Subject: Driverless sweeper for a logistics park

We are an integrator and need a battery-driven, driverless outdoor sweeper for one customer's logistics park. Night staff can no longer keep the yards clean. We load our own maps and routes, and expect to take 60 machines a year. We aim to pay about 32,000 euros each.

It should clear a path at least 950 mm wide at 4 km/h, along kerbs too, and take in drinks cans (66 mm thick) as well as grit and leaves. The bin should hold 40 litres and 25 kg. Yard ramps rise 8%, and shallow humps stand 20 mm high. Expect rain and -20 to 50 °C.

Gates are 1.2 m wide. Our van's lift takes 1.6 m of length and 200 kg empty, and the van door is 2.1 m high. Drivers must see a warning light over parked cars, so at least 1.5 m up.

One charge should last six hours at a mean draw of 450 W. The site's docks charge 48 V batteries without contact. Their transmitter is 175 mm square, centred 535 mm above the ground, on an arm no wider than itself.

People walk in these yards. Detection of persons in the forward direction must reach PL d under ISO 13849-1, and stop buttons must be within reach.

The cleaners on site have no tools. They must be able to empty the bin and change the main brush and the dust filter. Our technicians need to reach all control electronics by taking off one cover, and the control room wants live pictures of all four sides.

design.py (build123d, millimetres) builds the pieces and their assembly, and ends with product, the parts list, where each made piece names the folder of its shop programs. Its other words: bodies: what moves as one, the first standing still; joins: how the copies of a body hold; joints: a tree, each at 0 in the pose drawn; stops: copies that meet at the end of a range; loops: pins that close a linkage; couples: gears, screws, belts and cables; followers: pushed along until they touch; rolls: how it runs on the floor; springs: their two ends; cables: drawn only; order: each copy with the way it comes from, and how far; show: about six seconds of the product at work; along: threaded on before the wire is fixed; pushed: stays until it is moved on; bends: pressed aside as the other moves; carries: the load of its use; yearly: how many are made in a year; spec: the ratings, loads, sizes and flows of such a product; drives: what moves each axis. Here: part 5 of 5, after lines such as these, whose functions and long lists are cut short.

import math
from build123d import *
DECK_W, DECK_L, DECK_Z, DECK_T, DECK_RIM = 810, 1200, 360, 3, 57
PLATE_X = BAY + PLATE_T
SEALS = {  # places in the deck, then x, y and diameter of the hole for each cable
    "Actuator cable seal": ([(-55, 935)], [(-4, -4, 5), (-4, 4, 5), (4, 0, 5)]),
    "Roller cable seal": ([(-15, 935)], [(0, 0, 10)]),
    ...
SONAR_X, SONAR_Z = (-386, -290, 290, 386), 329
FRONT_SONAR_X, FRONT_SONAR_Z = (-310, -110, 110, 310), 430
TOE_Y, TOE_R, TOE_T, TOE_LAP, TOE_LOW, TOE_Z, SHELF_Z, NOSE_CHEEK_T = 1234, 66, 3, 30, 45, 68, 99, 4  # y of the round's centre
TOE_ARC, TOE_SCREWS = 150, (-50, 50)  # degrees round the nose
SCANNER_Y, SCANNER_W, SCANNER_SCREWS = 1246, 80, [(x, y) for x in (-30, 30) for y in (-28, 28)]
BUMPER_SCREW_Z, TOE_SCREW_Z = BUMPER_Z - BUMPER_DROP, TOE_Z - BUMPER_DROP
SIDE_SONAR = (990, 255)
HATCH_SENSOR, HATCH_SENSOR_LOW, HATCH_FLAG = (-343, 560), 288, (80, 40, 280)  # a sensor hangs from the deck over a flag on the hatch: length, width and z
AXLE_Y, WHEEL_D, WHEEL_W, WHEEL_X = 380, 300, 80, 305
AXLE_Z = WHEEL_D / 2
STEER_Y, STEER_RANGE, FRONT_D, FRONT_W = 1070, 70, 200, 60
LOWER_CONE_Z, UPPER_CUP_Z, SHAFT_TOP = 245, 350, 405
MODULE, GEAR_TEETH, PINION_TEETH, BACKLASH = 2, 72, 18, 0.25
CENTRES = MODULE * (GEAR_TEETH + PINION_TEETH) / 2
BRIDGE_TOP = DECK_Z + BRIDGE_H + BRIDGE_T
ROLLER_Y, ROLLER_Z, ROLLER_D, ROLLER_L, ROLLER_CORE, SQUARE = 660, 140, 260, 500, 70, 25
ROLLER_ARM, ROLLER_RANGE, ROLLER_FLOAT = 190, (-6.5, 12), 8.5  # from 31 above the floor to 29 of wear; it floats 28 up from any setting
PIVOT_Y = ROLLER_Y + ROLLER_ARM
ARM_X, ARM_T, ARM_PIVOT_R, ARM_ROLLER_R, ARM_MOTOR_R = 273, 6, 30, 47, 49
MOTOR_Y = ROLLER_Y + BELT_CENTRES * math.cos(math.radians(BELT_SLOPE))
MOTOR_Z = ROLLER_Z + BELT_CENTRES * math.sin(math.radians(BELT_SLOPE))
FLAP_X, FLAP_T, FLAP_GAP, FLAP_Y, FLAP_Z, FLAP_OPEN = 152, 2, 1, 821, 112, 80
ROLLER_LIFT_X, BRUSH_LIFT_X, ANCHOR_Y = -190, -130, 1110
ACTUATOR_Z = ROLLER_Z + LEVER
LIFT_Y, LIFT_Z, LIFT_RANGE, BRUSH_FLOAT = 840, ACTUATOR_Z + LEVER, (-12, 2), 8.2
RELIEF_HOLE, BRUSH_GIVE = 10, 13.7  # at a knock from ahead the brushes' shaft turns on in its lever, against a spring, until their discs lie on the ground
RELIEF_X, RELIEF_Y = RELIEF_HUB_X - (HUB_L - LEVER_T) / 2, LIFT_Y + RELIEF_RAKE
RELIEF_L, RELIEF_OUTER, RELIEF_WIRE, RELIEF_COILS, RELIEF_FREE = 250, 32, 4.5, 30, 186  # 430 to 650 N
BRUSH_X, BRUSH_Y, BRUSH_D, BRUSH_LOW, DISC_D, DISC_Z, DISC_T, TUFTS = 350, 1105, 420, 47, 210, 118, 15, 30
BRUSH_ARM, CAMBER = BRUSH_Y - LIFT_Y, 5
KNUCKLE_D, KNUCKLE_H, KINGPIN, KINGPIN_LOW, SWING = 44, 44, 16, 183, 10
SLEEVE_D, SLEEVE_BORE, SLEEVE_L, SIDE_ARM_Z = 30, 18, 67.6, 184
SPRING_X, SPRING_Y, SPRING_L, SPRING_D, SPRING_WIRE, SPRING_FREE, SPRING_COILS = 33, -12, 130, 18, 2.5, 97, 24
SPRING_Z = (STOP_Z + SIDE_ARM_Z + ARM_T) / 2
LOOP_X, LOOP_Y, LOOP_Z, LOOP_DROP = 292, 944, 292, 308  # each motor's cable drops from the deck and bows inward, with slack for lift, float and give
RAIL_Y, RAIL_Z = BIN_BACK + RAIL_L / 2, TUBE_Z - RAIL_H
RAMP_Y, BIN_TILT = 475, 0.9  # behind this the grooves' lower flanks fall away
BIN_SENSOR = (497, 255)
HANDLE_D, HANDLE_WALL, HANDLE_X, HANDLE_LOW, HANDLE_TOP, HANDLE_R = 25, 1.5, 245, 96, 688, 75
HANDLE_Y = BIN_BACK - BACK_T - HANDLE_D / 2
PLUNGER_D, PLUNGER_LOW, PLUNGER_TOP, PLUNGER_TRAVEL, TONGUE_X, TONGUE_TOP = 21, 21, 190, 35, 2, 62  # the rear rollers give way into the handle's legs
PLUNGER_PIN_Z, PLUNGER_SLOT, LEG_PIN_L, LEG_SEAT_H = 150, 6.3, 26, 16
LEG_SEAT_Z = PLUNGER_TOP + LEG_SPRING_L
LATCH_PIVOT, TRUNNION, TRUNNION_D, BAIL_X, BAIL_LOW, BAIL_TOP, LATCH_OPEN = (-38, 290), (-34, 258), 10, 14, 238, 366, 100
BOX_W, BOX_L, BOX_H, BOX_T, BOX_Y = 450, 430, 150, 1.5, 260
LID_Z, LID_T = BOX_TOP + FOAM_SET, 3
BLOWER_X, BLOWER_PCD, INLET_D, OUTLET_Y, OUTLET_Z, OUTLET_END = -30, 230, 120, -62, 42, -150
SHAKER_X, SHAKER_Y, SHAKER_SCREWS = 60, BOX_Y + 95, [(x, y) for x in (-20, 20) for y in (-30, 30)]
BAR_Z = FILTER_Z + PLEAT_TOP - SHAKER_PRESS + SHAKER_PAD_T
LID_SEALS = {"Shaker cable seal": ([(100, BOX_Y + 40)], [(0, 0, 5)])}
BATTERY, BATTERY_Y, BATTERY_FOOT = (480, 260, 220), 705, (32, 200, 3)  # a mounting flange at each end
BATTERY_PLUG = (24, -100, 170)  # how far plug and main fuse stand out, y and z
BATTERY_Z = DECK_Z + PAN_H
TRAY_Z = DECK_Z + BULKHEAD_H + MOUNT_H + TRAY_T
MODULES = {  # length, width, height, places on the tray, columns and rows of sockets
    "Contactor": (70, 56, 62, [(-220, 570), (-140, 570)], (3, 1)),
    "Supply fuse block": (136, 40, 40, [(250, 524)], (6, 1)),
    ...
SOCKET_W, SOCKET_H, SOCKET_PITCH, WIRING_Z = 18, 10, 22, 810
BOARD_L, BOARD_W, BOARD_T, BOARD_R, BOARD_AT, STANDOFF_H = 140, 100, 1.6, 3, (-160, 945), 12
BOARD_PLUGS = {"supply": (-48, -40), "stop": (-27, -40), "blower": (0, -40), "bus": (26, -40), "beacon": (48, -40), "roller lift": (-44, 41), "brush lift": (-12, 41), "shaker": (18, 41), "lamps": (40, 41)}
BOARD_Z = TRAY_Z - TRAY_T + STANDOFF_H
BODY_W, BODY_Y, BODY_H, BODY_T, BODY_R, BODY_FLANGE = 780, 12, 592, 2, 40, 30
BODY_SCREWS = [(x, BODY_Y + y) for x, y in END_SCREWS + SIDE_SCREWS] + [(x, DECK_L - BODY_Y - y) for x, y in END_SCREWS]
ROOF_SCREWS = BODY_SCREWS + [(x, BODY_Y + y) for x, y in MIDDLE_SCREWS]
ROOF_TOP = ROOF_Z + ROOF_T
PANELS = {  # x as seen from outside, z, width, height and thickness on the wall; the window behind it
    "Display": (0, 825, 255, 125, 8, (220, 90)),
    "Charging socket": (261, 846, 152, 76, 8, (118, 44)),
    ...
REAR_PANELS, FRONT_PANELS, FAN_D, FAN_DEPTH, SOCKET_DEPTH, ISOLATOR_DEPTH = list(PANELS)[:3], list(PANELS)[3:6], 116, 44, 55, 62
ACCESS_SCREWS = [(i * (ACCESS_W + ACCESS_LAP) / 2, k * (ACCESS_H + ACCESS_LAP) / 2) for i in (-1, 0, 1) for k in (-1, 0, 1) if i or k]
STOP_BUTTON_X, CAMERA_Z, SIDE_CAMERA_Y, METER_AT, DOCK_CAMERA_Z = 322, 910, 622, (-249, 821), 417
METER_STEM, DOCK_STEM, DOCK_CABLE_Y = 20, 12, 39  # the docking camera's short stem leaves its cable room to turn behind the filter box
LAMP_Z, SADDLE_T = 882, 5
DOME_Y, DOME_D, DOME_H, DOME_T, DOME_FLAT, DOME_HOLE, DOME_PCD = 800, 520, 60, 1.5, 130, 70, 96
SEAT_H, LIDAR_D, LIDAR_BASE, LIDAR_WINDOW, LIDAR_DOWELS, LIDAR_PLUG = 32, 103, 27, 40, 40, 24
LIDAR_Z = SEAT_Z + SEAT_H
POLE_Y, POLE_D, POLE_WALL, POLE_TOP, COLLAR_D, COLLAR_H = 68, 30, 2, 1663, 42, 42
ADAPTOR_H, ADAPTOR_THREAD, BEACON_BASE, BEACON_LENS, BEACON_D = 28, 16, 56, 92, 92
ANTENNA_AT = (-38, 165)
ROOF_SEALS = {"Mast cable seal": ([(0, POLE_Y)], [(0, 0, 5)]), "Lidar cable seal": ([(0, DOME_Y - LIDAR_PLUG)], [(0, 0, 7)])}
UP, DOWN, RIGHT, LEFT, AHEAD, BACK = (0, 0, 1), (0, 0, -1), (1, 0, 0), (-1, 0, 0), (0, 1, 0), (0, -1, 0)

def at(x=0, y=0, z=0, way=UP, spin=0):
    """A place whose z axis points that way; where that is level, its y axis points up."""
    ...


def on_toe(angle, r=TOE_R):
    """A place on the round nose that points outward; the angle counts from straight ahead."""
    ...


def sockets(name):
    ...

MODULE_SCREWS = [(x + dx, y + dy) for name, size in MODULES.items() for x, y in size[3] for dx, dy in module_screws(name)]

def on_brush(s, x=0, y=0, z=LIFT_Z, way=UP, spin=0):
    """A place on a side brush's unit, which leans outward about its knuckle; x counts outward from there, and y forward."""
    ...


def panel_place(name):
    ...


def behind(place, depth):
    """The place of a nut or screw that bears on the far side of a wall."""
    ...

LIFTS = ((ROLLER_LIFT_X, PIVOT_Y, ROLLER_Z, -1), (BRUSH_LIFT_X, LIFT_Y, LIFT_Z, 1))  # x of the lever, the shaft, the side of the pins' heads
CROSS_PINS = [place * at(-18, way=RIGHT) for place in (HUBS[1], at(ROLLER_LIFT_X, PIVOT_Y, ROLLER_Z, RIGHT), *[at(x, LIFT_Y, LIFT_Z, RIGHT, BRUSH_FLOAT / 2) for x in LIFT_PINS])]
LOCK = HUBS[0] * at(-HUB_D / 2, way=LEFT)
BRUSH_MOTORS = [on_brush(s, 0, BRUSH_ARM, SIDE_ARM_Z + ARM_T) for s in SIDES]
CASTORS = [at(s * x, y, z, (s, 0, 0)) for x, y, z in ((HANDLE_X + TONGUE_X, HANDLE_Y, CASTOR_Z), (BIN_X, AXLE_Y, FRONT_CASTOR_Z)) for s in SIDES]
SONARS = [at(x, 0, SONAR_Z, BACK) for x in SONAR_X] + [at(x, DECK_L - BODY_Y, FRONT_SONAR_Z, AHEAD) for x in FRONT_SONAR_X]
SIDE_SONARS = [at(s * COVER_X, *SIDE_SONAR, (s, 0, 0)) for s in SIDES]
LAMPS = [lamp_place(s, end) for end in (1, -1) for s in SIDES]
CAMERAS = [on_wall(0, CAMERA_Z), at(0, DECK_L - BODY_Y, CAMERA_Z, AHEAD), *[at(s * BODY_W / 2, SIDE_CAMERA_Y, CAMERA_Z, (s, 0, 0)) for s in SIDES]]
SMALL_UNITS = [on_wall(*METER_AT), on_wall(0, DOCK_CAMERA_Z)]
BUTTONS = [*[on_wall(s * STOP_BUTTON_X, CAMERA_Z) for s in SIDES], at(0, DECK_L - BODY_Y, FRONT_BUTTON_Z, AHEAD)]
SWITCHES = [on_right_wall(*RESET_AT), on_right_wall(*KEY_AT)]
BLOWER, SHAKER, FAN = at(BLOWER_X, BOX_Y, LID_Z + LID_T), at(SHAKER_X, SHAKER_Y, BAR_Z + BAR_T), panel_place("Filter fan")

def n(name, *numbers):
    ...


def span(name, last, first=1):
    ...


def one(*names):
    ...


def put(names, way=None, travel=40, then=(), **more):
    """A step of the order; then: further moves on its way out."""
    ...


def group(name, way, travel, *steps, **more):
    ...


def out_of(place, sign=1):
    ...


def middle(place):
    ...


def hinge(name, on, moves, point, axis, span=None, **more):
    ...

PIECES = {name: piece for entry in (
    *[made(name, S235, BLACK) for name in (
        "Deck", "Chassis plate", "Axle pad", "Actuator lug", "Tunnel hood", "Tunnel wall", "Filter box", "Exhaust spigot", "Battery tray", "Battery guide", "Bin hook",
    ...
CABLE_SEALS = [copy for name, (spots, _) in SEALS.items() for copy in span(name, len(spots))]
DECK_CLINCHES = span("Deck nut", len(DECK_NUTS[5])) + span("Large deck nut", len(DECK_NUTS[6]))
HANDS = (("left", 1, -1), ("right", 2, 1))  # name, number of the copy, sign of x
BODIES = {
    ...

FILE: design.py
    "bin": one("Bin floor", "Bin back", "Bin rim", "Bin lip", "Handle", "Latch base") + span("Bin side", 2) + n("Long clamp strip", 2) + span("Lip screw", 4) + span("Lip nut", 4)
    + span("Roller lug", 2) + span("Shoulder screw", 4, 3) + span("Spring seat", 2) + span("Plunger spring", 2) + span("Leg pin", 2) + span("Catch pin", 2) + span("Latch rivet", 4) + span("Latch washer", 2),
    **{f"{hand} plunger": n("Roller plunger", k) + n("Shoulder screw", k) for hand, k, _ in HANDS},
    **{f"{hand} bin roller": n("Bin roller", k) for hand, k, _ in HANDS},
    **{f"{hand} front bin roller": n("Bin roller", k + 2) for hand, k, _ in HANDS},
    "latch lever": one("Latch lever", "Latch grip"),
    "latch bail": one("Latch bail", "Latch trunnion") + span("Latch nut", 4),
}


def joined(kind, base, others):
    return [[other, base, kind] for other in others]


# Steel is MIG welded, in fillets or stitched corner seams, and aluminium TIG welded; the seams of the body are tight all round and ground flush.
JOINS = [
    *joined("weld", "Deck-1", span("Long tube", 2) + span("Cross tube", 4) + span("Brace tube", 2) + span("Chassis plate", 2) + span("Bin hook", 2) + one("Filter box", "Exhaust spigot", "Battery tray")),
    *joined("weld", "Head plate-1", span("Brace tube", 2) + n("Cross tube", 3, 4)), ["Nose band-1", "Nose plate-1", "weld"], ["Battery guide-1", "Battery tray-1", "weld"],
    *joined("weld", "Cross tube-4", span("Actuator lug", 4) + span("Brace tube", 2) + one("Spring anchor")), *joined("weld", "Cross tube-3", span("Brace tube", 2)), ["Tunnel hood-1", "Cross tube-2", "weld"],
    *joined("press", "Deck-1", DECK_CLINCHES + span("Keeper nut", 2) + span("Stop post", 4) + span("Body pin", 2)), ["Flap lug-1", "Tunnel hood-1", "weld"],
    *[join for k in (1, 2) for join in (
        *joined("weld", f"Chassis plate-{k}", one("Tunnel hood", "Tunnel wall") + n("Long tube", k) + n("Axle pad", k)),
        *joined("weld", f"Long tube-{k}", span("Cross tube", 4)),
        ["Bulkhead web-1", f"Bulkhead-{k}", "weld"], [f"Flap ear-{k}", "Litter flap-1", "weld"],
        [f"Fork cheek-{k}", "Fork crown-1", "weld"],
        [f"Steering bearing cup-{k}", "Head tube-1", "press"],
        *joined("weld", f"Nose cheek-{k}", n("Brace tube", k) + n("Cross tube", 4) + one("Nose plate", "Nose band")),
        *joined("press", f"Tunnel door-{k}", span("Skirt nut", 4 * k + 4, 4 * k + 1)), [f"Slot felt-{k}", f"Tunnel door-{k}", "glue"],
        [f"Roller bearing outer ring-{k}", f"Bearing housing-{k}", "press"],
        [f"Lift lever-{k}", "Float hub-1", "weld"], [f"Lift lever-{k + 2}", "Relief hub-1", "weld"],
        *joined("press", f"Knuckle-{k}", n("Knuckle bush", 2 * k - 1, 2 * k)),
        *joined("weld", f"Stop plate-{k}", n("Knuckle", k) + n("Spring lug", k)),
        *joined("weld", f"Side arm-{k}", n("Arm sleeve", k) + n("Arm rib", k) + n("Spring lug", k + 2)),
        [f"Arm rib-{k}", f"Arm sleeve-{k}", "weld"],
        *joined("press", f"Arm sleeve-{k}", n("Swing bush", 2 * k - 1, 2 * k)),
        *joined("weld", f"Bin side-{k}", one("Bin floor", "Bin back", "Bin rim")),
        [f"Roller lug-{k}", f"Bin side-{k}", "weld"],
        *joined("press", "Handle-1", n("Leg pin", k) + n("Catch pin", k)), [f"Catch pin-{k}", f"Spring seat-{k}", "press"],
        *joined("weld", f"Body flange-{k}", one("Rear body", "Front body")),
        [f"Bridge pin-{k}", "Deck-1", "press"],
        [f"Lidar pin-{k}", "Lidar seat-1", "press"],
        [f"Hose clip-{k}", "Exhaust hose-1", "clamp"],
        ["Bin gasket-1", f"Cross tube-{k}", "glue"], ["Bin gasket-1", f"Long tube-{k}", "glue"],
    )],
    ["Steering shaft-1", "Fork crown-1", "weld"],  # the shaft is preheated to 250 degrees, and cools slowly
    ["Hatch flag-1", "Roller hatch-1", "weld"],
    ["Shaft seal-1", "Head tube-1", "press"], ["Stop pin-1", "Steering gear-1", "press"], ["Encoder magnet-1", "Steering shaft-1", "glue"],
    ["Idler arm-1", "Hub-1", "weld"], ["Drive arm-1", "Hub-2", "weld"], ["Spring lever-1", "Hub-3", "weld"],
    ["Roller bearing inner ring-1", "Idler stub-1", "press"], ["Roller bearing inner ring-2", "Drive stub-1", "press"],
    *[[f"Cross pin-{k}", shaft, "press"] for shaft, pins in (("Roller pivot shaft-1", (1, 2)), ("Brush lift shaft-1", (3, 4, 5, 6))) for k in pins],
    *[[f"E-clip-{k}", f"Clevis pin-{k}", "snap"] for k in range(1, 5)],
    *joined("weld", "Bin back-1", one("Bin floor", "Bin rim", "Handle")),
    *joined("press", "Tunnel wall-1", span("Skirt nut", 4)), *joined("press", "Litter flap-1", span("Skirt nut", 16, 13)), *joined("press", "Battery tray-1", span("Tray nut", 2)),
    *joined("press", "Left cover-1", span("Cover nut", 5) + span("Hatch nut", 2)), *joined("press", "Right cover-1", span("Cover nut", 10, 6)),
    *joined("press", "Body flange-1", span("Body nut", len(BODY_SCREWS))), *joined("press", "Body flange-2", span("Roof nut", len(ROOF_SCREWS))),
    *joined("press", "Rear body-1", span("Battery door nut", len(ACCESS_SCREWS))), *joined("press", "Filter box-1", span("Box nut", 4)), *joined("press", "Electronics tray-1", span("Board standoff", 4)),
    *joined("snap", "Deck-1", CABLE_SEALS), *joined("snap", "Electronics tray-1", span("Grommet", 3)), *joined("snap", "Roof-1", one(*ROOF_SEALS)), ["Shaker cable seal-1", "Filter cover-1", "snap"],
    ["Filter gasket-1", "Deck-1", "glue"], ["Shaker pad-1", "Shaker bar-1", "glue"], ["Filter gasket-2", "Filter cover-1", "glue"], ["Door seal-1", "Rear body-1", "glue"],
    ["Front body-1", "Rear body-1", "weld"], ["Body seal-1", "Deck-1", "glue"], ["Body seal-2", "Body flange-2", "glue"],
    ["Roof doubler-1", "Roof-1", "glue"],
    # Bedded in sealant against rain
    ["Pole foot-1", "Roof-1", "glue"], *joined("glue", "Rear body-1", span("Lamp bezel", 2)), *joined("glue", "Front body-1", span("Lamp bezel", 4, 3)),
    # The makers of these units mould tyres and cushion on, dip mould the grip and weld the lens ultrasonically
    ["Tyre-1", "Wheel rim-1", "glue"], ["Tyre-2", "Wheel rim-2", "glue"], ["Keeper cushion-1", "Latch keeper-1", "glue"],
    ["Latch grip-1", "Latch lever-1", "glue"], ["Beacon lens-1", "Beacon base-1", "glue"],
    *joined("weld", "Pole-1", one("Pole collar", "Beacon adaptor")), ["Pole collar-1", "Pole foot-1", "weld"],
]

JOINTS = [
    *[hinge(f"{hand} wheel", "frame", f"{hand} wheel", (s * WHEEL_X, AXLE_Y, AXLE_Z), LEFT) for hand, _, s in HANDS],
    hinge("steering", "frame", "fork", (0, STEER_Y, UPPER_CUP_Z), UP, (-STEER_RANGE, STEER_RANGE)),
    hinge("steering pinion", "frame", "pinion", (CENTRES, STEER_Y, BRIDGE_TOP), UP),
    hinge("front wheel", "fork", "front wheel", (0, STEER_Y, FRONT_D / 2), LEFT),
    hinge("roller lift", "frame", "roller lever", (ROLLER_LIFT_X, PIVOT_Y, ROLLER_Z), RIGHT, ROLLER_RANGE),
    hinge("roller float", "roller lever", "roller arms", (ROLLER_LIFT_X, PIVOT_Y, ROLLER_Z), LEFT, (0, ROLLER_FLOAT)),
    hinge("litter flap", "frame", "flap", (FLAP_X, FLAP_Y, FLAP_Z), RIGHT, (0, FLAP_OPEN)),
    hinge("roller", "roller arms", "roller", (0, ROLLER_Y, ROLLER_Z), RIGHT),
    hinge("roller rotor", "roller arms", "roller rotor", (ARM_X, MOTOR_Y, MOTOR_Z), RIGHT),
    hinge("brush lift", "frame", "brush lever", (BRUSH_LIFT_X, LIFT_Y, LIFT_Z), RIGHT, LIFT_RANGE),
    hinge("brush give", "brush lever", "brush carrier", (BRUSH_LIFT_X, LIFT_Y, LIFT_Z), LEFT, (0, BRUSH_GIVE)),
    *[joint for hand, _, s in HANDS for joint in (
        hinge(f"{hand} brush float", "brush carrier", f"{hand} knuckle", (s * BRUSH_X, LIFT_Y, LIFT_Z), RIGHT, (0, BRUSH_FLOAT)),
        hinge(f"{hand} arm swing", f"{hand} knuckle", f"{hand} arm", middle(on_brush(s, z=SPRING_Z)), out_of(on_brush(s), s), (0, SWING)),
        hinge(f"{hand} brush", f"{hand} arm", f"{hand} brush", middle(on_brush(s, 0, BRUSH_ARM, SIDE_ARM_Z)), out_of(on_brush(s), s)),
    )],
    *[joint for unit, (x, y, *_) in zip(("roller", "brush"), LIFTS) for joint in (
        hinge(f"{unit} actuator eye", "frame", f"{unit} actuator", (x, ANCHOR_Y, ACTUATOR_Z), RIGHT),
        {"name": f"{unit} actuator stroke", "type": "slide", "on": f"{unit} actuator", "moves": f"{unit} rod", "at": [x, y + 100, ACTUATOR_Z], "axis": list(BACK)},
    )],
    hinge("blower", "frame", "impeller", (BLOWER_X, BOX_Y, LID_Z + 95), DOWN),
    hinge("fan", "frame", "fan", middle(behind(FAN, FAN_DEPTH - 7)), AHEAD),
    {"name": "bin", "type": "turn-slide", "on": "frame", "moves": "bin", "at": [0, RAMP_Y, RAIL_Z], "axis": list(BACK), "about": list(RIGHT),
     "range": {"slide": [0, 570], "turn": [0, BIN_TILT]}, "comes_out": True, "after": {"latch lever": LATCH_OPEN, "bin.turn": BIN_TILT}, "holds_by": ["Latch bail-1", "Keeper cushion-1"]},
    *[joint for hand, k, s in HANDS for joint in (
        {"name": f"{hand} plunger", "type": "slide", "on": "bin", "moves": f"{hand} plunger", "at": [s * HANDLE_X, HANDLE_Y, PLUNGER_PIN_Z], "axis": list(UP), "range": [0, PLUNGER_TRAVEL]},
        hinge(f"{hand} bin roller", f"{hand} plunger", f"{hand} bin roller", middle(behind(CASTORS[k - 1], 10)), RIGHT),
        hinge(f"{hand} front bin roller", "bin", f"{hand} front bin roller", middle(behind(CASTORS[k + 1], 10)), RIGHT),
    )],
    hinge("latch lever", "bin", "latch lever", (0, *LATCH_PIVOT), LEFT, (0, LATCH_OPEN), after={"bin.turn": 0}, holds_by=["Latch washer-1", "Latch lever-1"]),
    hinge("latch bail", "latch lever", "latch bail", (0, *TRUNNION), RIGHT),
]


def tunnel_door(k, s, travel, then=()):
    out, first, last = (s, 0, 0), 4 * k + 1, 4 * k + 4
    return group(f"door {k}", out, travel, put(n("Tunnel door", k)), put(span("Skirt nut", last, first), (-s, 0, 0), 10), put(n("Side skirt", k) + n("Slot felt", k), out, 10),
                 put(n("Short clamp strip", k), out, 10), put(span("Skirt screw", last, first), out, 15), then=then)


def roller_unit(k, s, arm, stub, travel, *more):
    """An arm with its bearing and stub, which go in through the door's slot."""
    out, inward = (s, 0, 0), (-s, 0, 0)
    return group(f"roller arm {k}", out, travel, put(one(arm)), put(n("Hub", k), out, 10), put(n("Bearing housing", k), out, 25), put(span("Housing screw", 3 * k, 3 * k - 2), out, 15),
                 put(n("Roller bearing inner ring", k) + n("Roller bearing outer ring", k), inward, 25), put(n("Roller end disc", k), inward, 10), put(one(stub), inward, 62), *more)


BELOW = [(0, 0, -400)]  # the way in under the deck
ORDER = [
    # The frame is welded in a jig and coated, with its threads masked.
    put(one("Deck")), put(DECK_CLINCHES, DOWN, 10), put(span("Keeper nut", 2), AHEAD, 10), put(span("Stop post", 4), UP, 20),
    put(span("Long tube", 2), DOWN, 70), put(span("Cross tube", 4), DOWN, 70), put(span("Brace tube", 2), DOWN, 70), put(one("Head plate"), DOWN, 70),
    put(span("Actuator lug", 4) + one("Spring anchor"), DOWN, 40), put(span("Bin hook", 2), BACK, 15),
    put(span("Chassis plate", 2), DOWN, 70), put(n("Axle pad", 1), LEFT), put(n("Axle pad", 2), RIGHT),
    put(span("Nose cheek", 2), DOWN, 40), put(one("Nose band"), AHEAD, 40), put(one("Nose plate"), AHEAD, 40),
    *group("hood", DOWN, 320, put(one("Tunnel hood")), put(one("Flap lug"), AHEAD, 10)),
    *group("wall", DOWN, 320, put(one("Tunnel wall")), put(span("Skirt nut", 4), AHEAD, 10)),
    *group("filter box", UP, 40, put(one("Filter box")), put(span("Box nut", 4), DOWN, 10)),
    put(one("Exhaust spigot"), UP, 40), *group("battery tray", UP, 40, put(one("Battery tray")), put(span("Tray nut", 2), DOWN, 10), put(one("Battery guide"), UP, 10)),
    put(CABLE_SEALS, UP, 15),
    put(span("Ultrasonic sensor", 4), BACK, 25), put(span("Stem nut", 4), AHEAD, 20),
    put(one("Contact strip", "Low contact strip"), AHEAD, 20), put(span("Contact strip screw", 6), BACK, 15),
    *[put(n("Contact strip screw", k), out_of(on_toe(angle), -1), 15, BELOW) for k, angle in enumerate(TOE_SCREWS, 7)], put(one("Safety scanner"), AHEAD, 110), put(span("Scanner screw", 4), DOWN, 15),
    put(one("Latch keeper", "Keeper cushion"), BACK, 20), put(span("Keeper screw", 2), BACK, 15),
    put(one("Bin gasket"), DOWN, 15),
    *[step for hand, k, s in HANDS for step in (
        put(one(f"{hand.title()} bin rail"), DOWN, 320), put(span("Rail screw", 5 * k, 5 * k - 4), (-s, 0, 0), 25, BELOW),
        put(span("Cover stay", 3 * k, 3 * k - 2), (s, 0, 0), 15, BELOW), put(span("Inner stay screw", 3 * k, 3 * k - 2), (-s, 0, 0), 20, BELOW),
        put(n("Pivot bush", k), (-s, 0, 0), 20, BELOW), put(span("Bush screw", 3 * k, 3 * k - 2), (-s, 0, 0), 15, BELOW),
        put(n("Pivot bush", k + 2), (-s, 0, 0), 30, [(0, 60, 0), *BELOW]), put(span("Bush screw", 3 * k + 6, 3 * k + 4), (-s, 0, 0), 25, BELOW),
    )],
    put(one("Bin sensor"), RIGHT, 25, BELOW), put(n("Stem nut", 16), LEFT, 20, BELOW),
    put(one("Hatch sensor"), UP, 80), put(n("Stem nut", 17), DOWN, 80),
    put(one("Cross skirt"), BACK, 10), put(one("Long clamp strip"), BACK, 10), put(span("Skirt screw", 4), BACK, 15),
    *group("flap", AHEAD, 8, put(one("Litter flap")), put(span("Flap ear", 2), AHEAD, 10), put(span("Skirt nut", 16, 13), BACK, 10), put(n("Cross skirt", 2), AHEAD, 40), put(n("Long clamp strip", 3), AHEAD, 40),
           put(span("Skirt screw", 16, 13), AHEAD, 15), put(one("Flap servo", "Servo horn"), RIGHT, 10), put(span("Horn screw", 3), LEFT, 12), then=BELOW),
    put(span("Servo screw", 4), BACK, 15, BELOW), put(one("Flap screw"), LEFT, 25), put(one("Flap nut"), RIGHT, 15),
    # Cross shafts and actuators
    *group("spring lever", DOWN, 40, put(n("Hub", 3)), put(one("Spring lever"), LEFT, 10), then=[(0, 20, 0), *BELOW]),
    *[step for k, s, shaft, hub in ((2, 1, "Brush lift shaft", "Relief hub-1"), (1, -1, "Roller pivot shaft", "Float hub-1")) for step in (
        *group(f"lever {k}", DOWN, 40, put([hub]), put(n("Lift lever", 2 * k - 1), LEFT, 10), put(n("Lift lever", 2 * k), RIGHT, 10), then=[(0, 20, 0), *BELOW]),
        put(one(shaft), LEFT, 800), put(n("Cross pin", 3, 6) if k == 2 else n("Cross pin", 2), out_of(CROSS_PINS[k]), 50, BELOW),
        *([put(span("Lift actuator", 2) + span("Actuator rod", 2), DOWN, 320)] if k == 2 else []),
        put(n("Clevis pin", 2 * k - 1, 2 * k), (s, 0, 0), 37, [(0, 35 if k == 1 else -3, 0), *BELOW]), put(n("E-clip", 2 * k - 1, 2 * k), DOWN, 20, [(0, 35, 0), *BELOW]),
    )],
    put(one("Relief spring"), DOWN, 300),
    # The roller's drive side
    *tunnel_door(2, 1, 160), put(span("Door screw", 4), RIGHT, 15), *roller_unit(2, 1, "Drive arm", "Drive stub", 90), put(one("Cross pin"), AHEAD, 50),
    put(one("Roller motor", "Roller motor shaft"), LEFT, 60, [(0, 15, 0), *BELOW]), put(span("Roller motor screw", 4), RIGHT, 20),
    put(one("Pulley spacer"), RIGHT, 35), put(one("Roller key"), AHEAD, 10),
    put(one("Roller pulley", "Motor pulley"), RIGHT, 30), put(one("Belt"), in_place="wound"),
    put(n("Retaining washer", 1) + n("Shaft end washer", 2), RIGHT, 10), put(n("Retaining screw", 1) + n("Shaft end screw", 2), RIGHT, 20),
    put(one("Belt guard"), RIGHT, 45), put(span("Guard screw", 2), RIGHT, 45),
    # Rear axle
    put(one("Transaxle") + span("Half shaft", 2), DOWN, 220), put(span("Axle screw", 4), DOWN, 30),
    # Steering. The bare head tube stands on the press's table for both cups and for the seal, which keeps the greased lower cone in; then it slides over the shaft.
    *group("steering head", DOWN, 420, put(one("Fork crown")), put(one("Steering shaft"), UP, 15), put(n("Fork cheek", 1), LEFT, 10), put(n("Fork cheek", 2), RIGHT, 10),
           group("head tube", UP, 175, put(one("Head tube")), put(n("Steering bearing cup", 2), UP, 20), put(one("Steering bearing cup"), DOWN, 35), put(one("Steering bearing cone"), DOWN, 35),
                 put(one("Shaft seal"), DOWN, 15)),
           put(n("Steering bearing cone", 2), UP, 60),
           put(one("Encoder magnet"), UP, 10), put(one("Front wheel", "Front wheel sleeve"), DOWN, 130), put(one("Front axle screw"), RIGHT, 105), put(one("Front axle nut"), LEFT, 20)),
    put(span("Head screw", 4) + span("Bridge pin", 2), UP, 20), put(one("Steering key"), RIGHT, 10),
    *group("gear", UP, 45, put(one("Steering gear")), put(one("Stop pin"), UP, 20)), put(one("Steering nut"), UP, 20),

    *group("steering drive", UP, 60, put(one("Steering bridge")), put(one("Steering motor", "Steering motor shaft"), UP, 45), put(span("Steering motor screw", 4), DOWN, 15),
           put(one("Steering pinion"), DOWN, 25), put(one("Shaft end washer"), DOWN, 10), put(one("Shaft end screw"), DOWN, 15), put(one("Steering encoder"), UP, 15), put(span("Encoder screw", 2), UP, 15)),
    put(span("Bridge screw", 4), UP, 15),
    # Blower, shaker and electronics
    put(span("Spacer washer", 4), UP, 10),
    *group("filter cover", UP, 110, put(one("Filter cover")), put(n("Filter gasket", 2), DOWN, 10), put(one("Blower", "Blower impeller"), UP, 20), put(span("Filter cover screw", 4), DOWN, 15),
           put(one("Shaker cable seal"), UP, 15),
           group("shaker", DOWN, 20, put(one("Shaker bar")), put(one("Shaker pad"), DOWN, 10), put(one("Shaker motor"), UP, 20), put(span("Shaker screw", 4), DOWN, 15),
                 put(span("Rubber mount", 6, 5), UP, 10), put(n("Shaker mount screw", 1, 3), DOWN, 15)),
           put(n("Shaker mount screw", 2, 4), UP, 15), group("hose", LEFT, 40, put(one("Exhaust hose")), put(n("Hose clip", 1), RIGHT, 30), put(n("Hose clip", 2), DOWN, 30))),
    put(span("Box screw", 4), UP, 15),
    *group("tray stand", UP, 260, put(n("Bulkhead", 1)), put(one("Bulkhead web"), AHEAD, 40), put(n("Bulkhead", 2), AHEAD, 40), put(span("Rubber mount", 4), UP, 10), put(span("Mount screw", 4), DOWN, 15)),
    put(span("Bulkhead screw", 6), UP, 15),
    *group("tray", UP, 60, put(one("Electronics tray")), put(span("Board standoff", 4), DOWN, 15), put(span("Grommet", 3), UP, 15), put([copy for name, size in MODULES.items() for copy in span(name, len(size[3]))], UP, 20),
           put(span("Module screw", len(MODULE_SCREWS)), DOWN, 12), put(one("Controller board"), UP, 20), put(span("Board screw", 4), UP, 10)),
    put(span("Mount screw", 8, 5), UP, 15),
    # Body and roof
    put(span("Body pin", 2), UP, 15), put(n("Body seal", 1), UP, 450), put(span("Seal spacer", 12), UP, 10),
    *group("body", UP, 450, put(one("Rear body")),
           group("foot flange", DOWN, 20, put(n("Body flange", 1)), put(span("Body nut", len(BODY_SCREWS)), UP, 10)),
           group("head flange", UP, 20, put(n("Body flange", 2)), put(span("Roof nut", len(ROOF_SCREWS)), DOWN, 10)), put(one("Front body"), AHEAD, 80),
           put(span("Battery door nut", len(ACCESS_SCREWS)), LEFT, 10),
           put(one(*REAR_PANELS, "Camera", "Battery meter", "Docking camera") + span("Emergency stop button", 2), BACK, 60),
           put(span("Panel screw", 12) + n("Camera nut", 1, 5, 6) + span("Button nut", 2), AHEAD, 50),
           put(one(*FRONT_PANELS, "Fan impeller") + n("Camera", 2) + n("Emergency stop button", 3) + span("Ultrasonic sensor", 8, 5), AHEAD, 50),
           put(span("Panel screw", 24, 13) + n("Camera nut", 2) + n("Button nut", 3) + span("Stem nut", 8, 5), BACK, 50),
           put(one("Isolator", "Reset button", "Brake key switch"), RIGHT, 70), put(span("Panel screw", 28, 25) + n("Button nut", 4, 5), LEFT, 70),
           *[[put(n("Camera", k + 2), (s, 0, 0), 30), put(n("Camera nut", k + 2), (-s, 0, 0), 30)] for _, k, s in HANDS],
           *[[put(n("Lamp bezel", k), out_of(place), 15), put(n("Corner lamp", k), out_of(place), 40), put(n("Lamp saddle", k), out_of(place, -1), 90), put(n("Stem nut", k + 10), out_of(place, -1), 90)]
             for k, place in enumerate(LAMPS, 1)]),
    put(span("Body screw", len(BODY_SCREWS)), DOWN, 20),
    put(n("Body seal", 2), UP, 10), put(span("Seal spacer", 28, 13), UP, 10),
    *group("roof", UP, 40, put(one("Roof")), put(one("Roof doubler"), DOWN, 10), put(one(*ROOF_SEALS), DOWN, 15), put(span("Dome spacer", 4), UP, 10), put(one("Dome"), UP, 70),
           group("lidar", UP, 20, put(one("Lidar seat")), put(span("Lidar pin", 2), UP, 15), put(one("Lidar base", "Lidar window"), UP, 20), put(one("Lidar screw"), DOWN, 45),
                 put(one("Lidar cap"), UP, 10), put(span("Cap screw", 3), UP, 10)),
           put(span("Sealing washer", 4), DOWN, 10), put(span("Dome screw", 4), DOWN, 80), put(one("Antenna foot", "Satellite antenna"), UP, 20), put(n("Stem nut", 15), DOWN, 20),
           group("mast", UP, 20, put(one("Pole foot")), put(one("Pole collar"), UP, 10), put(one("Pole"), UP, 50), put(one("Beacon adaptor"), UP, 20), put(one("Beacon base", "Beacon lens"), UP, 20)),
           put(span("Foot screw", 4), DOWN, 15)),
    put(span("Roof washer", len(ROOF_SCREWS)), UP, 10), put(span("Roof screw", len(ROOF_SCREWS)), UP, 15),
    # Wheels and side arms, which stand under the body's screws
    *[step for (hand, k, s), up, down in ((side, out_of(on_brush(side[2])), out_of(on_brush(side[2]), -1)) for side in HANDS) for step in (
        put(n("Wheel rim", k) + n("Tyre", k), (s, 0, 0), 110), put(n("Wheel washer", k), (s, 0, 0), 30), put(n("Wheel nut", k), (s, 0, 0), 30),
        put(n("Shaft spacer", k), (s, 0, 0), 200),
        *group(f"{hand} knuckle", (s, 0, 0), 42, put(n("Knuckle", k)), put(n("Stop plate", k), down, 85), put(n("Spring lug", k), down, 10),
               put(n("Knuckle bush", 2 * k - 1), LEFT, 20), put(n("Knuckle bush", 2 * k), RIGHT, 20), then=[(0, 60, 0), *BELOW]),
        put(n("Cross pin", k + 3), out_of(CROSS_PINS[k + 2]), 45), put(n("Lift shaft washer", k), (s, 0, 0), 70), put(n("Lift shaft screw", k), (s, 0, 0), 70),
        *group(f"{hand} side arm", down, 80, put(n("Side arm", k)), put(n("Arm sleeve", k), up, 10), put(n("Arm rib", k) + n("Spring lug", k + 2), up, 80),
               put(n("Swing bush", 2 * k - 1), down, 20), put(n("Swing bush", 2 * k), up, 20), put(n("Brush motor", k) + n("Brush motor shaft", k), up, 45),
               put(span("Brush motor screw", 4 * k, 4 * k - 3), down, 20), put(n("Brush hub", k), down, 25), put(n("Shaft end washer", k + 2), down, 50), put(n("Shaft end screw", k + 2), down, 60),
               then=[(0, 120, 0), *BELOW]),
        put(n("Retaining washer", k + 1), down, 10), put(n("Retaining screw", k + 1), down, 20), put(n("Arm spring", k), (s, 0, 0), 40),
    )],
    # The filter goes in through the bin's bay, as it does in service
    put(n("Filter gasket", 1), DOWN, 60, [(0, -500, 0)]), put(one("Filter"), DOWN, 112, [(0, -500, 0)]), put(one("Filter frame"), DOWN, 60, [(0, -500, 0)]), put(span("Cover knob", 4), DOWN, 50, [(0, -500, 0)]),
    # Side covers and bin
    *[step for hand, k, s in HANDS for step in (
        *group(f"{hand} cover", DOWN, 42, put(one(f"{hand.title()} cover")), put(span("Cover nut", 5 * k, 5 * k - 4) + span("Hatch nut", 2) * (s < 0), (-s, 0, 0), 10), put(n("Side ultrasonic sensor", k), (s, 0, 0), 20),
               put(n("Stem nut", k + 8), (-s, 0, 0), 20), then=[(s * 320, 0, 0)]),
        put(span("Cover screw", 5 * k, 5 * k - 4) + span("Outer stay screw", 3 * k - 2, k), (s, 0, 0), 15), put(n("Side brush", k), out_of(on_brush(s), -1), 20),
        put(span("Brush screw", 3 * k, 3 * k - 2), out_of(on_brush(s), -1), 30),
    )],
    # The roller brush goes in through the left cover's hatch, and is changed so without a tool, with the side brushes raised
    put(one("Roller brush"), LEFT, 700), *tunnel_door(1, -1, 12, [(0, 11, 0), (-170, 0, 0)]), put(n("Door thumb screw", 1, 3), LEFT, 15, BELOW), put(n("Door thumb screw", 2, 4), LEFT, 160),
    *roller_unit(1, -1, "Idler arm", "Idler stub", 240, put(n("Retaining washer", 4), LEFT, 15), put(n("Retaining screw", 4), LEFT, 25)),
    put(one("Lock pin"), BACK, 48, [(-140, 0, 0)]), *[put(n("Lock ball", k), out_of(LOCK * at(way=(s, 0, 0))), 10, [(-140, 0, 0)]) for _, k, s in HANDS],
    *group("hatch", LEFT, 90, put(one("Roller hatch")), put(one("Hatch flag"), RIGHT, 10)), put(span("Hatch screw", 4), LEFT, 20),
    # The battery slides in through its door, as it does in service
    put(one("Door seal"), RIGHT, 10), put(span("Seal spacer", 36, 29), RIGHT, 10), put(one("Battery"), RIGHT, 700), put(span("Battery knob", 2), UP, 20, [(180, 0, 0)]),
    put(one("Battery door"), RIGHT, 20), put(span("Battery door screw", len(ACCESS_SCREWS)), RIGHT, 20),
    *group("bin", BACK, 580, put(one("Bin floor")), put(n("Bin side", 1), LEFT, 10), put(n("Bin side", 2), RIGHT, 10), put(one("Bin back"), BACK, 20), put(one("Bin rim"), UP, 20), put(one("Handle"), BACK, 20),
           put(span("Roller lug", 2), AHEAD, 70), put(one("Bin lip"), AHEAD, 40), put(n("Long clamp strip", 2), AHEAD, 40), put(span("Lip screw", 4), DOWN, 20), put(span("Lip nut", 4), UP, 15),
           put(span("Spring seat", 2), DOWN, 280), put(span("Plunger spring", 2), DOWN, 260), put(span("Roller plunger", 2), DOWN, 110), put(n("Leg pin", 1), LEFT, 30), put(n("Leg pin", 2), RIGHT, 30),
           put(span("Bin roller", 4), DOWN, 50), put(n("Shoulder screw", 1, 3), RIGHT, 35), put(n("Shoulder screw", 2, 4), LEFT, 35)),
    put(n("Catch pin", 1), LEFT, 45), put(n("Catch pin", 2), RIGHT, 45),
    put(one("Latch base", "Latch lever", "Latch grip", "Latch trunnion", "Latch bail") + span("Latch nut", 4) + span("Latch washer", 2), UP, 12, [(0, -50, 0)]), put(span("Latch rivet", 4), BACK, 15),
]


def cable(d, *way, finish="black rubber", body="frame"):
    """A cable along straight runs with round corners; its far end is fast to the body."""
    way = [Vector(p) for p in way]
    runs = [b - a for a, b in zip(way, way[1:])]
    marks = [(way[0], runs[0])]
    for corner, before, after in zip(way[1:], runs, runs[1:]):
        lead = min(5 * d * math.tan(math.radians(before.get_angle(after)) / 2) + 1, 0.49 * before.length, (0.9 if after is runs[-1] else 0.49) * after.length)
        marks += [(corner - before.normalized() * lead, before), (corner + after.normalized() * lead, after)]
    marks.append((way[-1], runs[-1]))
    through = [["frame", [round(v, 1) for v in point], [round(v, 3) for v in run.normalized()]] for point, run in marks]
    through[-1][0] = body
    return {"d": d, "finish": finish, "through": through}


def socket(name, number=0, copy=0, level=WIRING_Z):
    """From a socket of a unit on the tray up to the height at which the wiring runs."""
    if name in BOARD_PLUGS:
        (x, y), (dx, dy), z = BOARD_AT, BOARD_PLUGS[name], BOARD_Z + BOARD_T
    else:
        (x, y), (dx, dy), z = MODULES[name][3][copy], sockets(name)[number], TRAY_Z + MODULES[name][2] + SOCKET_H
    return [(x + dx, y + dy, z), (x + dx, y + dy, level)]


def hop(d, a, b, finish="black rubber"):
    return cable(d, *a, *b[::-1], finish=finish)


def into(place, depth, lead=60):
    """Straight into the back of a fitting that stands on that place."""
    return [(place * Pos(0, 0, -depth - lead)).position, (place * Pos(0, 0, -depth)).position]


def drop(seal, hole, z, copy=0):
    """From the wiring's height down through a hole of a cable seal."""
    spots, ways = SEALS[f"{seal} cable seal"]
    x, y = spots[copy][0] + ways[hole][0], spots[copy][1] + ways[hole][1]
    return [(x, y, WIRING_Z), (x, y, z)]


# Rails
#   48 V, 60 A fuse: battery > isolator > supply fuse block > two contactors in series > fuse block (10 mm2 pairs). Ahead of the contactors, two 10 A fuses of the supply block feed
#   the converters, and two of 30 A take in the charging pad and the charging socket. Both blocks, and the battery's plug and main fuse, lie just behind the battery's door.
#   24 V, 10 A: converter 24 V > controller board, safety relay, filter fan; the relay feeds the scanner and the sensors of bin and hatch.
#   12 V, 10 A: converter 12 V > computer, switch, router, and the lidar through its interface box; the computer feeds cameras, display, inertial unit and the hub of the ultrasonic sensors.
# Loads, with their peak current
#   transaxle motor 26 A, its brake and encoder: power driver 1, two cables through the axle's seal; roller motor 20 A and Hall sensors: power driver 2
#   left brush, steering, right brush, each 5 A with Hall sensors: small drivers 1, 2, 3; flap servo 1 A with its encoder: small driver 4; steering encoder: 5 V and SSI from small driver 2, and both channels to the safety relay
#   blower 5 A: fuse block, speed and tacho from the board; battery meter: fuse block; filter fan 0.3 A: on whenever the isolator is
#   lift actuators 2 A with potentiometers: the board's two bridges; shaker 1.3 A, beacon and corner lamps: its four low-side switches, the lamps on one cable from each to the next
#   CAN, terminated at both ends: board > computer > small drivers 1 to 3 > power drivers > small driver 4, with stubs to the inertial unit, the battery and the charging pad
# Stop: the three buttons, contact strips, scanner, steering encoder, bin sensor, hatch sensor and charging socket are two-channel inputs of the safety relay.
#   A button, or the roller's hatch when it is off, drops both contactors, whose mirror contacts the relay checks before a restart. That cuts every drive and lets the brake close; the board's bridges and shaker lose their 24 V.
#   Scanner or strip stop all six drivers by their safe inputs, side brushes, steering and flap too, and then leave the transaxle a creep backward only, so that the robot frees what it touched.
#   A side brush that a knock presses on the ground stalls; its driver's ready contact opens, and the robot stops likewise.
#   The scanner's field is 1.2 m long and wider than the brushes: from 1.26 m/s, wet (friction 0.4) and 10% downhill, the toe stops in 0.13 m of delay and 0.71 m of braking.
#   A field of 0.4 m holds at 0.35 m/s; backward the limit is 0.3 m/s.
#   The relay picks the transaxle's safe speed by the steering angle: 1.26 m/s to 10 degrees, 0.35 to 30, 0.2 to 45, and 0.07 beyond, so that the nose never swings faster than 0.3 m/s.
#   With the bin out or a charger plugged in, transaxle and roller have no torque. The key switch lifts the brake, with the torque off, to push the robot by hand.
# Each cable holds all the cores of its unit. The ties along tray and tubes, and the in-line plugs that let body, roof and side covers come off, aren't drawn
POWER, SIGNAL, DATA, SAFETY = "#d2601a plastic", "grey plastic", "#2a5caa plastic", "yellow plastic"
CHARGER, PAD, HIGH, NOSE_WAY = panel_place("Charging socket"), panel_place("Charging pad"), WIRING_Z + 20, DECK_L - 17
PLUG_X, PLUG_Y, PLUG_Z = BATTERY[0] / 2 + BATTERY_PLUG[0], BATTERY_Y + BATTERY_PLUG[1], BATTERY_Z + BATTERY_PLUG[2]
ISOLATOR_X, (ISOLATOR_Y, ISOLATOR_Z), ISOLATOR_HALF = BODY_W / 2 - 35, PANELS["Isolator"][:2], PANELS["Isolator"][5][1] / 2 - 1
CABLES = [
    cable(13, (PLUG_X, PLUG_Y, PLUG_Z), (ISOLATOR_X, PLUG_Y, PLUG_Z), (ISOLATOR_X, ISOLATOR_Y, PLUG_Z), (ISOLATOR_X, ISOLATOR_Y, ISOLATOR_Z - ISOLATOR_HALF), finish=POWER),
    cable(4, (PLUG_X, PLUG_Y + 25, PLUG_Z + 20), (345, PLUG_Y + 25, PLUG_Z + 20), (345, PLUG_Y + 25, WIRING_Z), *socket("Computer", 14)[::-1], finish=SIGNAL),
    cable(13, *socket("Supply fuse block", 5, level=HIGH + 10), (ISOLATOR_X, ISOLATOR_Y, HIGH + 10), (ISOLATOR_X, ISOLATOR_Y, ISOLATOR_Z + ISOLATOR_HALF), finish=POWER),
    hop(13, socket("Supply fuse block", 0, level=HIGH + 40), socket("Contactor", 0, level=HIGH + 40), POWER),
    hop(13, socket("Contactor", 2, 0, HIGH), socket("Contactor", 2, 1, HIGH), POWER),
    hop(13, socket("Contactor", 0, 1, HIGH + 20), socket("Fuse block", 0, level=HIGH + 20), POWER),
    *[hop(6, socket("Supply fuse block", k), socket(name), POWER) for k, name in enumerate(("Converter 24 V", "Converter 12 V"), 1)],
    cable(9, *socket("Supply fuse block", 4), *into(CHARGER * at(-20), SOCKET_DEPTH, 120), finish=POWER),
    cable(9, *socket("Supply fuse block", 3), (150, 110, 720), *into(PAD * at(5), 30, 45), finish=POWER),
    cable(4, *socket("Computer", 15), (-6, 420, WIRING_Z), (-6, 100, 720), *into(PAD * at(-6), 30, 45), finish=SIGNAL),
    cable(4, *socket("Fuse block", 1), *into(SMALL_UNITS[0], 20), finish=POWER),
    *[hop(9, socket("Fuse block", 5 + k), socket("Power driver", 0, k), POWER) for k in range(2)],
    *[hop(6, socket("Fuse block", 7 + k), socket("Small driver", 0, k), POWER) for k in range(3)],
    hop(5, socket("Fuse block", 3), socket("Small driver", 0, 3), POWER),
    cable(6, *socket("Fuse block", 2), (BLOWER_X - 3, BOX_Y, WIRING_Z), (BLOWER_X - 3, BOX_Y, LID_Z + LID_T + 122), finish=POWER),
    cable(4, *socket("blower"), (BLOWER_X + 4, BOX_Y, WIRING_Z), (BLOWER_X + 4, BOX_Y, LID_Z + LID_T + 122), finish=SIGNAL),
    *[cable(d, *socket("Power driver", k + 1), *drop("Axle", k, AXLE_Z - 45), (-237, AXLE_Y + 90 + dy, AXLE_Z - 45), finish=finish) for k, (d, dy, finish) in enumerate(((9, -4, POWER), (6, 5, SIGNAL)))],
    cable(10, *socket("Power driver", 1, 1), *drop("Roller", 0, MOTOR_Z), (60, MOTOR_Y, MOTOR_Z), (ARM_X - 158, MOTOR_Y, MOTOR_Z), finish=POWER, body="roller arms"),
    *[cable(d, *start, *drop("Nose", hole, 290), (60 + dx, 850, 205), (FLAP_X + 30 + dx, FLAP_Y, 205), (FLAP_X + 30 + dx, FLAP_Y, FLAP_Z + 50), finish=finish)
      for d, start, hole, dx, finish in ((5, socket("Small driver", 3, 3), 2, 3, POWER), (4, socket("Small driver", 4, 3), 3, -3, SIGNAL))],
    *[cable(6, *socket("Small driver", 3, 1 + s), *drop("Side", 0, LOOP_DROP, k - 1), (s * LOOP_X, LOOP_Y, LOOP_Z), *into(BRUSH_MOTORS[k - 1] * at(z=85, way=AHEAD), 48), body=f"{hand} arm") for hand, k, s in HANDS],
    cable(6, *socket("Small driver", 3, 1), (CENTRES, STEER_Y, WIRING_Z), (CENTRES, STEER_Y, BRIDGE_TOP + 162)),
    *[cable(4, *start, (x, STEER_Y, WIRING_Z), (x, STEER_Y, BRIDGE_TOP + 34), finish=finish) for start, x, finish in ((socket("Small driver", 4, 1), -3, SIGNAL), (socket("Safety relay", 17), 3, SAFETY))],
    *[cable(5, *socket(f"{unit} lift"), *drop("Actuator", k, 318), (x, 885, 318), (x, 885, ACTUATOR_Z + 39), (x, ANCHOR_Y - 157, ACTUATOR_Z + 39), body=f"{unit} actuator")
      for k, (unit, (x, *_)) in enumerate(zip(("roller", "brush"), LIFTS))],
    *[cable(5, *socket("shaker"), (x, y, WIRING_Z), (x, y, LID_Z - 50), (x + 8, SHAKER_Y, LID_Z - 50), (x + 8, SHAKER_Y, BAR_Z + 68), (SHAKER_X + 12, SHAKER_Y, BAR_Z + 68)) for x, y in LID_SEALS["Shaker cable seal"][0]],
    cable(4, *socket("Converter 24 V", 3), (215, 1060, WIRING_Z), *into(FAN, FAN_DEPTH, 60)),
    cable(5, *socket("beacon"), (0, POLE_Y + 150, WIRING_Z), (0, POLE_Y, WIRING_Z + 70), (0, POLE_Y, POLE_TOP + ADAPTOR_H - 12)),
    cable(4, *socket("lamps"), *into(LAMPS[2] * at(0, -4), 26 - SADDLE_T, 70)),
    *[cable(4, *into(LAMPS[a] * at(0, 4), 26 - SADDLE_T, 110)[::-1], *into(LAMPS[b] * at(0, -4), 26 - SADDLE_T, 110)) for a, b in ((2, 0), (0, 1), (1, 3))],
    hop(6, socket("Converter 24 V", 1), socket("supply")), hop(5, socket("Converter 24 V", 2), socket("Safety relay", 0)),
    *[hop(5, socket("Converter 12 V", k), socket(name)) for k, name in enumerate(("Computer", "Ethernet switch", "Router", "Lidar interface"), 1)],
    *[hop(5, socket("Safety relay", 1 + k), socket("Contactor", 1, k), SAFETY) for k in range(2)], hop(6, socket("Safety relay", 10), socket("stop"), SAFETY),
    *[hop(5, socket("Safety relay", 5 + k), socket("Power driver", 5, k), SAFETY) for k in range(2)],
    *[hop(5, socket("Safety relay", 18 + k), socket("Small driver", 2, k), SAFETY) for k in range(4)],
    *[cable(5, *socket("Safety relay", k), *into(place, 42), finish=SAFETY) for k, place in zip((3, 4, 14, 7, 15), BUTTONS + SWITCHES)],
    cable(5, *socket("Safety relay", 16), *into(CHARGER * at(30), SOCKET_DEPTH, 120), finish=SAFETY),
    cable(5, *socket("Safety relay", 22), (*HATCH_SENSOR, WIRING_Z), (*HATCH_SENSOR, DECK_Z + 32), finish=SAFETY),
    cable(5, *socket("Safety relay", 8), *drop("Bin", 0, 320), (PLATE_X + 23, BIN_SENSOR[0], 295), (PLATE_X + 23, BIN_SENSOR[0], BIN_SENSOR[1] + 12), finish=SAFETY),
    cable(5, *socket("Safety relay", 11), *drop("Actuator", 2, BUMPER_SCREW_Z), (-50, DECK_L - 80, BUMPER_SCREW_Z), (0, DECK_L - 50, BUMPER_SCREW_Z), (0, DECK_L - 12, BUMPER_SCREW_Z), finish=SAFETY),
    cable(7, *socket("Safety relay", 12), *drop("Nose", 0, 312), (48, 1010, 312), (48, NOSE_WAY, 312), (48, NOSE_WAY, 250), (25, SCANNER_Y - 47, 185), (25, SCANNER_Y - 47, SHELF_Z + 36), finish=SAFETY),
    cable(5, *socket("Safety relay", 13), *drop("Nose", 1, 312), (58, 1010, 312), (58, NOSE_WAY, 312), (58, NOSE_WAY, TOE_SCREW_Z), (0, TOE_Y + 10, TOE_SCREW_Z), (0, TOE_Y + TOE_R - 12, TOE_SCREW_Z), finish=SAFETY),
    *[hop(4, a, b, SIGNAL) for a, b in (
        (socket("bus"), socket("Computer", 8)), (socket("Computer", 9), socket("Small driver", 1, 0)), (socket("Small driver", 5, 0), socket("Small driver", 1, 1)),
        (socket("Small driver", 5, 1), socket("Small driver", 1, 2)), (socket("Small driver", 5, 2), socket("Power driver", 3, 1)),
        (socket("Power driver", 4, 1), socket("Power driver", 3, 0)), (socket("Power driver", 4, 0), socket("Small driver", 1, 3)), (socket("Computer", 10), socket("Inertial unit")), (socket("Computer", 11), socket("Sensor hub", 0)))],
    *[hop(5, a, b, DATA) for a, b in ((socket("Computer", 12), socket("Ethernet switch", 1)), (socket("Ethernet switch", 4), socket("Router", 1)), (socket("Ethernet switch", 3), socket("Safety relay", 9)))],
    hop(5, socket("Ethernet switch", 2), socket("Lidar interface", 2), DATA),
    cable(7, *socket("Lidar interface", 1), (0, DOME_Y - LIDAR_PLUG, WIRING_Z), (0, DOME_Y - LIDAR_PLUG, LIDAR_Z - 10), finish=DATA),
    *[cable(4, *start, (ANTENNA_AT[0] + dx, ANTENNA_AT[1], WIRING_Z), (ANTENNA_AT[0] + dx, ANTENNA_AT[1], ROOF_TOP - 14)) for start, dx in ((socket("Computer", 1), -4), (socket("Router", 2), 4))],
    cable(6, *socket("Computer", 2), *into(panel_place("Display"), 30, 90), finish=DATA),
    cable(5, *socket("Computer", 13), (-50, DECK_L - 110, WIRING_Z), (-50, DECK_L - 110, 640), *into(panel_place("Depth camera") * at(50), 30, 45), finish=DATA),
    *[cable(4, *socket("Computer", 3 + k), *into(place, 22), finish=DATA) for k, place in enumerate(CAMERAS)],
    cable(4, *socket("Computer", 7), (60, 420, WIRING_Z), (40, DOCK_CABLE_Y, 680), (40, DOCK_CABLE_Y, DOCK_CAMERA_Z + 40), (0, DOCK_CABLE_Y, DOCK_CAMERA_Z), (0, BODY_Y + DOCK_STEM, DOCK_CAMERA_Z), finish=DATA),
    *[cable(3.5, *socket("Sensor hub", 1 + k), *drop("Rear", k % 2, SONAR_Z, k // 2), *into(SONARS[k], 18, 36), finish=SIGNAL) for k in range(4)],
    *[cable(3.5, *socket("Sensor hub", 8 + k), (x, DECK_L - 70, WIRING_Z), *into(SONARS[k + 4], 18, 40), finish=SIGNAL) for k, x in enumerate(FRONT_SONAR_X)],
    *[cable(3.5, *socket("Sensor hub", 4 + k), *drop("Side", 1, 335, k - 1), (s * 362, SIDE_SONAR[0], 335), *into(SIDE_SONARS[k - 1], 14, 26), finish=SIGNAL) for _, k, s in HANDS],
]


def sweeping(seconds):
    return {joint: round(rate * seconds) for joint, rate in (("roller", 900), ("left brush", 360), ("right brush", 360), ("blower", 1200), ("fan", 1200))}


product = {
    "name": "Driverless outdoor sweeper robot",
    "yearly": 60,
    "pieces": PIECES,
    "bodies": BODIES,
    "joins": JOINS,
    "joints": JOINTS,
    "stops": [{"joint": f"{hand} arm swing", "at": angle, "between": [f"Arm rib-{k}", f"Stop plate-{k}"]} for hand, k, _ in HANDS for angle in (0, SWING)]
    + [{"joint": f"{hand} brush float", "at": angle, "between": [f"Knuckle-{k}", f"Cross pin-{k + 3}"]} for hand, k, _ in HANDS for angle in (0, BRUSH_FLOAT)]
    + [{"joint": "roller float", "at": angle, "between": ["Cross pin-2", "Float hub-1"]} for angle in (0, ROLLER_FLOAT)]
    + [{"joint": "brush give", "at": angle, "between": ["Cross pin-3", "Relief hub-1"]} for angle in (0, BRUSH_GIVE)]
    + [{"joint": f"{hand} plunger", "at": rise, "between": [f"Roller plunger-{k}", f"Leg pin-{k}"]} for hand, k, _ in HANDS for rise in (0, PLUNGER_TRAVEL)]
    + [{"joint": "bin.slide", "at": 0, "between": ["Bin back-1", "Left bin rail-1"]}, {"joint": "latch lever", "at": 0, "between": ["Latch lever-1", "Latch base-1"]}],
    "loops": [{"between": [f"{unit} rod", body], "at": [x, y, ACTUATOR_Z], "axis": list(RIGHT)} for unit, body, (x, y, *_) in zip(("roller", "brush"), ("roller lever", "brush lever"), LIFTS)],
    "followers": [{"joint": "latch bail", "between": ["Latch bail-1", "Latch keeper-1"], "pushed": True}],
    # The side brushes' tips stroke the corners of the flap's rubber skirt as it swings past them
    "bends": [["Cross skirt-2", f"Side brush-{k}"] for _, k, _ in HANDS],
    "couples": [
        {"follows": "steering pinion", "drive": "steering", "ratio": -GEAR_TEETH / PINION_TEETH, "between": ["Steering pinion-1", "Steering gear-1"]},
        {"follows": "roller rotor", "drive": "roller", "between": ["Motor pulley-1", "Roller pulley-1"], "belt": "Belt-1"},
    ],
    "springs": [spring for hand, k, s in HANDS for spring in (
        {"copy": f"Arm spring-{k}", "from": [f"{hand} knuckle", middle(on_brush(s, SPRING_X, SPRING_Y, SPRING_Z))], "to": [f"{hand} arm", middle(on_brush(s, SPRING_X, SPRING_Y + SPRING_L, SPRING_Z))]},
        {"copy": f"Plunger spring-{k}", "from": [f"{hand} plunger", [s * HANDLE_X, HANDLE_Y, PLUNGER_TOP]], "to": ["bin", [s * HANDLE_X, HANDLE_Y, LEG_SEAT_Z]]},
    )] + [{"copy": "Relief spring-1", "from": ["brush carrier", [RELIEF_X, RELIEF_Y, ACTUATOR_Z]], "to": ["frame", [RELIEF_X, RELIEF_Y + RELIEF_L, ACTUATOR_Z]]}],
    "rolls": {"along": list(AHEAD), "wheels": [["left wheel", "Tyre-1"], ["right wheel", "Tyre-2"], ["front wheel", "Front wheel-1"]]},
    "drives": [
        # One motor turns both wheels through the differential; each is listed with half of its torque
        *[{"joint": f"{hand} wheel", "by": ["Transaxle-1", f"Half shaft-{k}"], "rated": 24, "peak": 50, "speed": 480, "brake": True} for hand, k, _ in HANDS],
        {"joint": "steering", "by": ["Steering motor-1", "Steering motor shaft-1"], "rated": 25, "peak": 50, "speed": 45},
        {"joint": "roller", "by": ["Roller motor-1", "Roller motor shaft-1"], "rated": 8, "peak": 16, "speed": 2700},
        # The actuators have no brake: their screws lock themselves
        *[{"joint": f"{unit} lift", "by": [f"Lift actuator-{k}", f"Actuator rod-{k}"], "rated": 51, "peak": 62, "speed": 8, "brake": True} for k, unit in ((1, "roller"), (2, "brush"))],
        *[{"joint": f"{hand} brush", "by": [f"Brush motor-{k}", f"Brush motor shaft-{k}"], "rated": 6, "peak": 12, "speed": 660} for hand, k, _ in HANDS],
        {"joint": "blower", "by": ["Blower-1", "Blower impeller-1"], "rated": 0.35, "peak": 0.7, "speed": 16800},
        {"joint": "fan", "by": ["Filter fan-1", "Fan impeller-1"], "rated": 0.015, "peak": 0.03, "speed": 16800},
        {"joint": "litter flap", "by": ["Flap servo-1", "Servo horn-1"], "rated": 3, "peak": 5, "speed": 180},
    ],
    "cables": CABLES,
    "order": ORDER,
    "carries": [{"on": ["Bin floor-1"], "newtons": 250}],
    "show": [
        {"move": {"roller lift": 4, "brush lift": -7.5}, "light": True, "seconds": 1},
        {"move": {"roll": 1200, **sweeping(2)}, "seconds": 2, "steady": True},
        {"move": {"steering": 45, "litter flap": FLAP_OPEN, **sweeping(2.7)}, "seconds": 0.7, "steady": True},
        {"move": {"steering": -45, "litter flap": 0, **sweeping(3.7)}, "seconds": 1, "steady": True},
        {"move": {"steering": 0, "roller lift": ROLLER_RANGE[0], "brush lift": LIFT_RANGE[1]}, "seconds": 1},
        {"move": {"latch lever": LATCH_OPEN, "bin.turn": 0}, "seconds": 0.4},
        {"move": {"bin.turn": BIN_TILT}, "seconds": 0.2},
        {"move": {"bin.slide": 320}, "seconds": 0.8},
    ],
    "spec": {"grams": 200000, "volts": 48, "watts": 450, "run_hours": 6, "use": "vehicle, outdoor", "celsius": [-20, 50]},
}
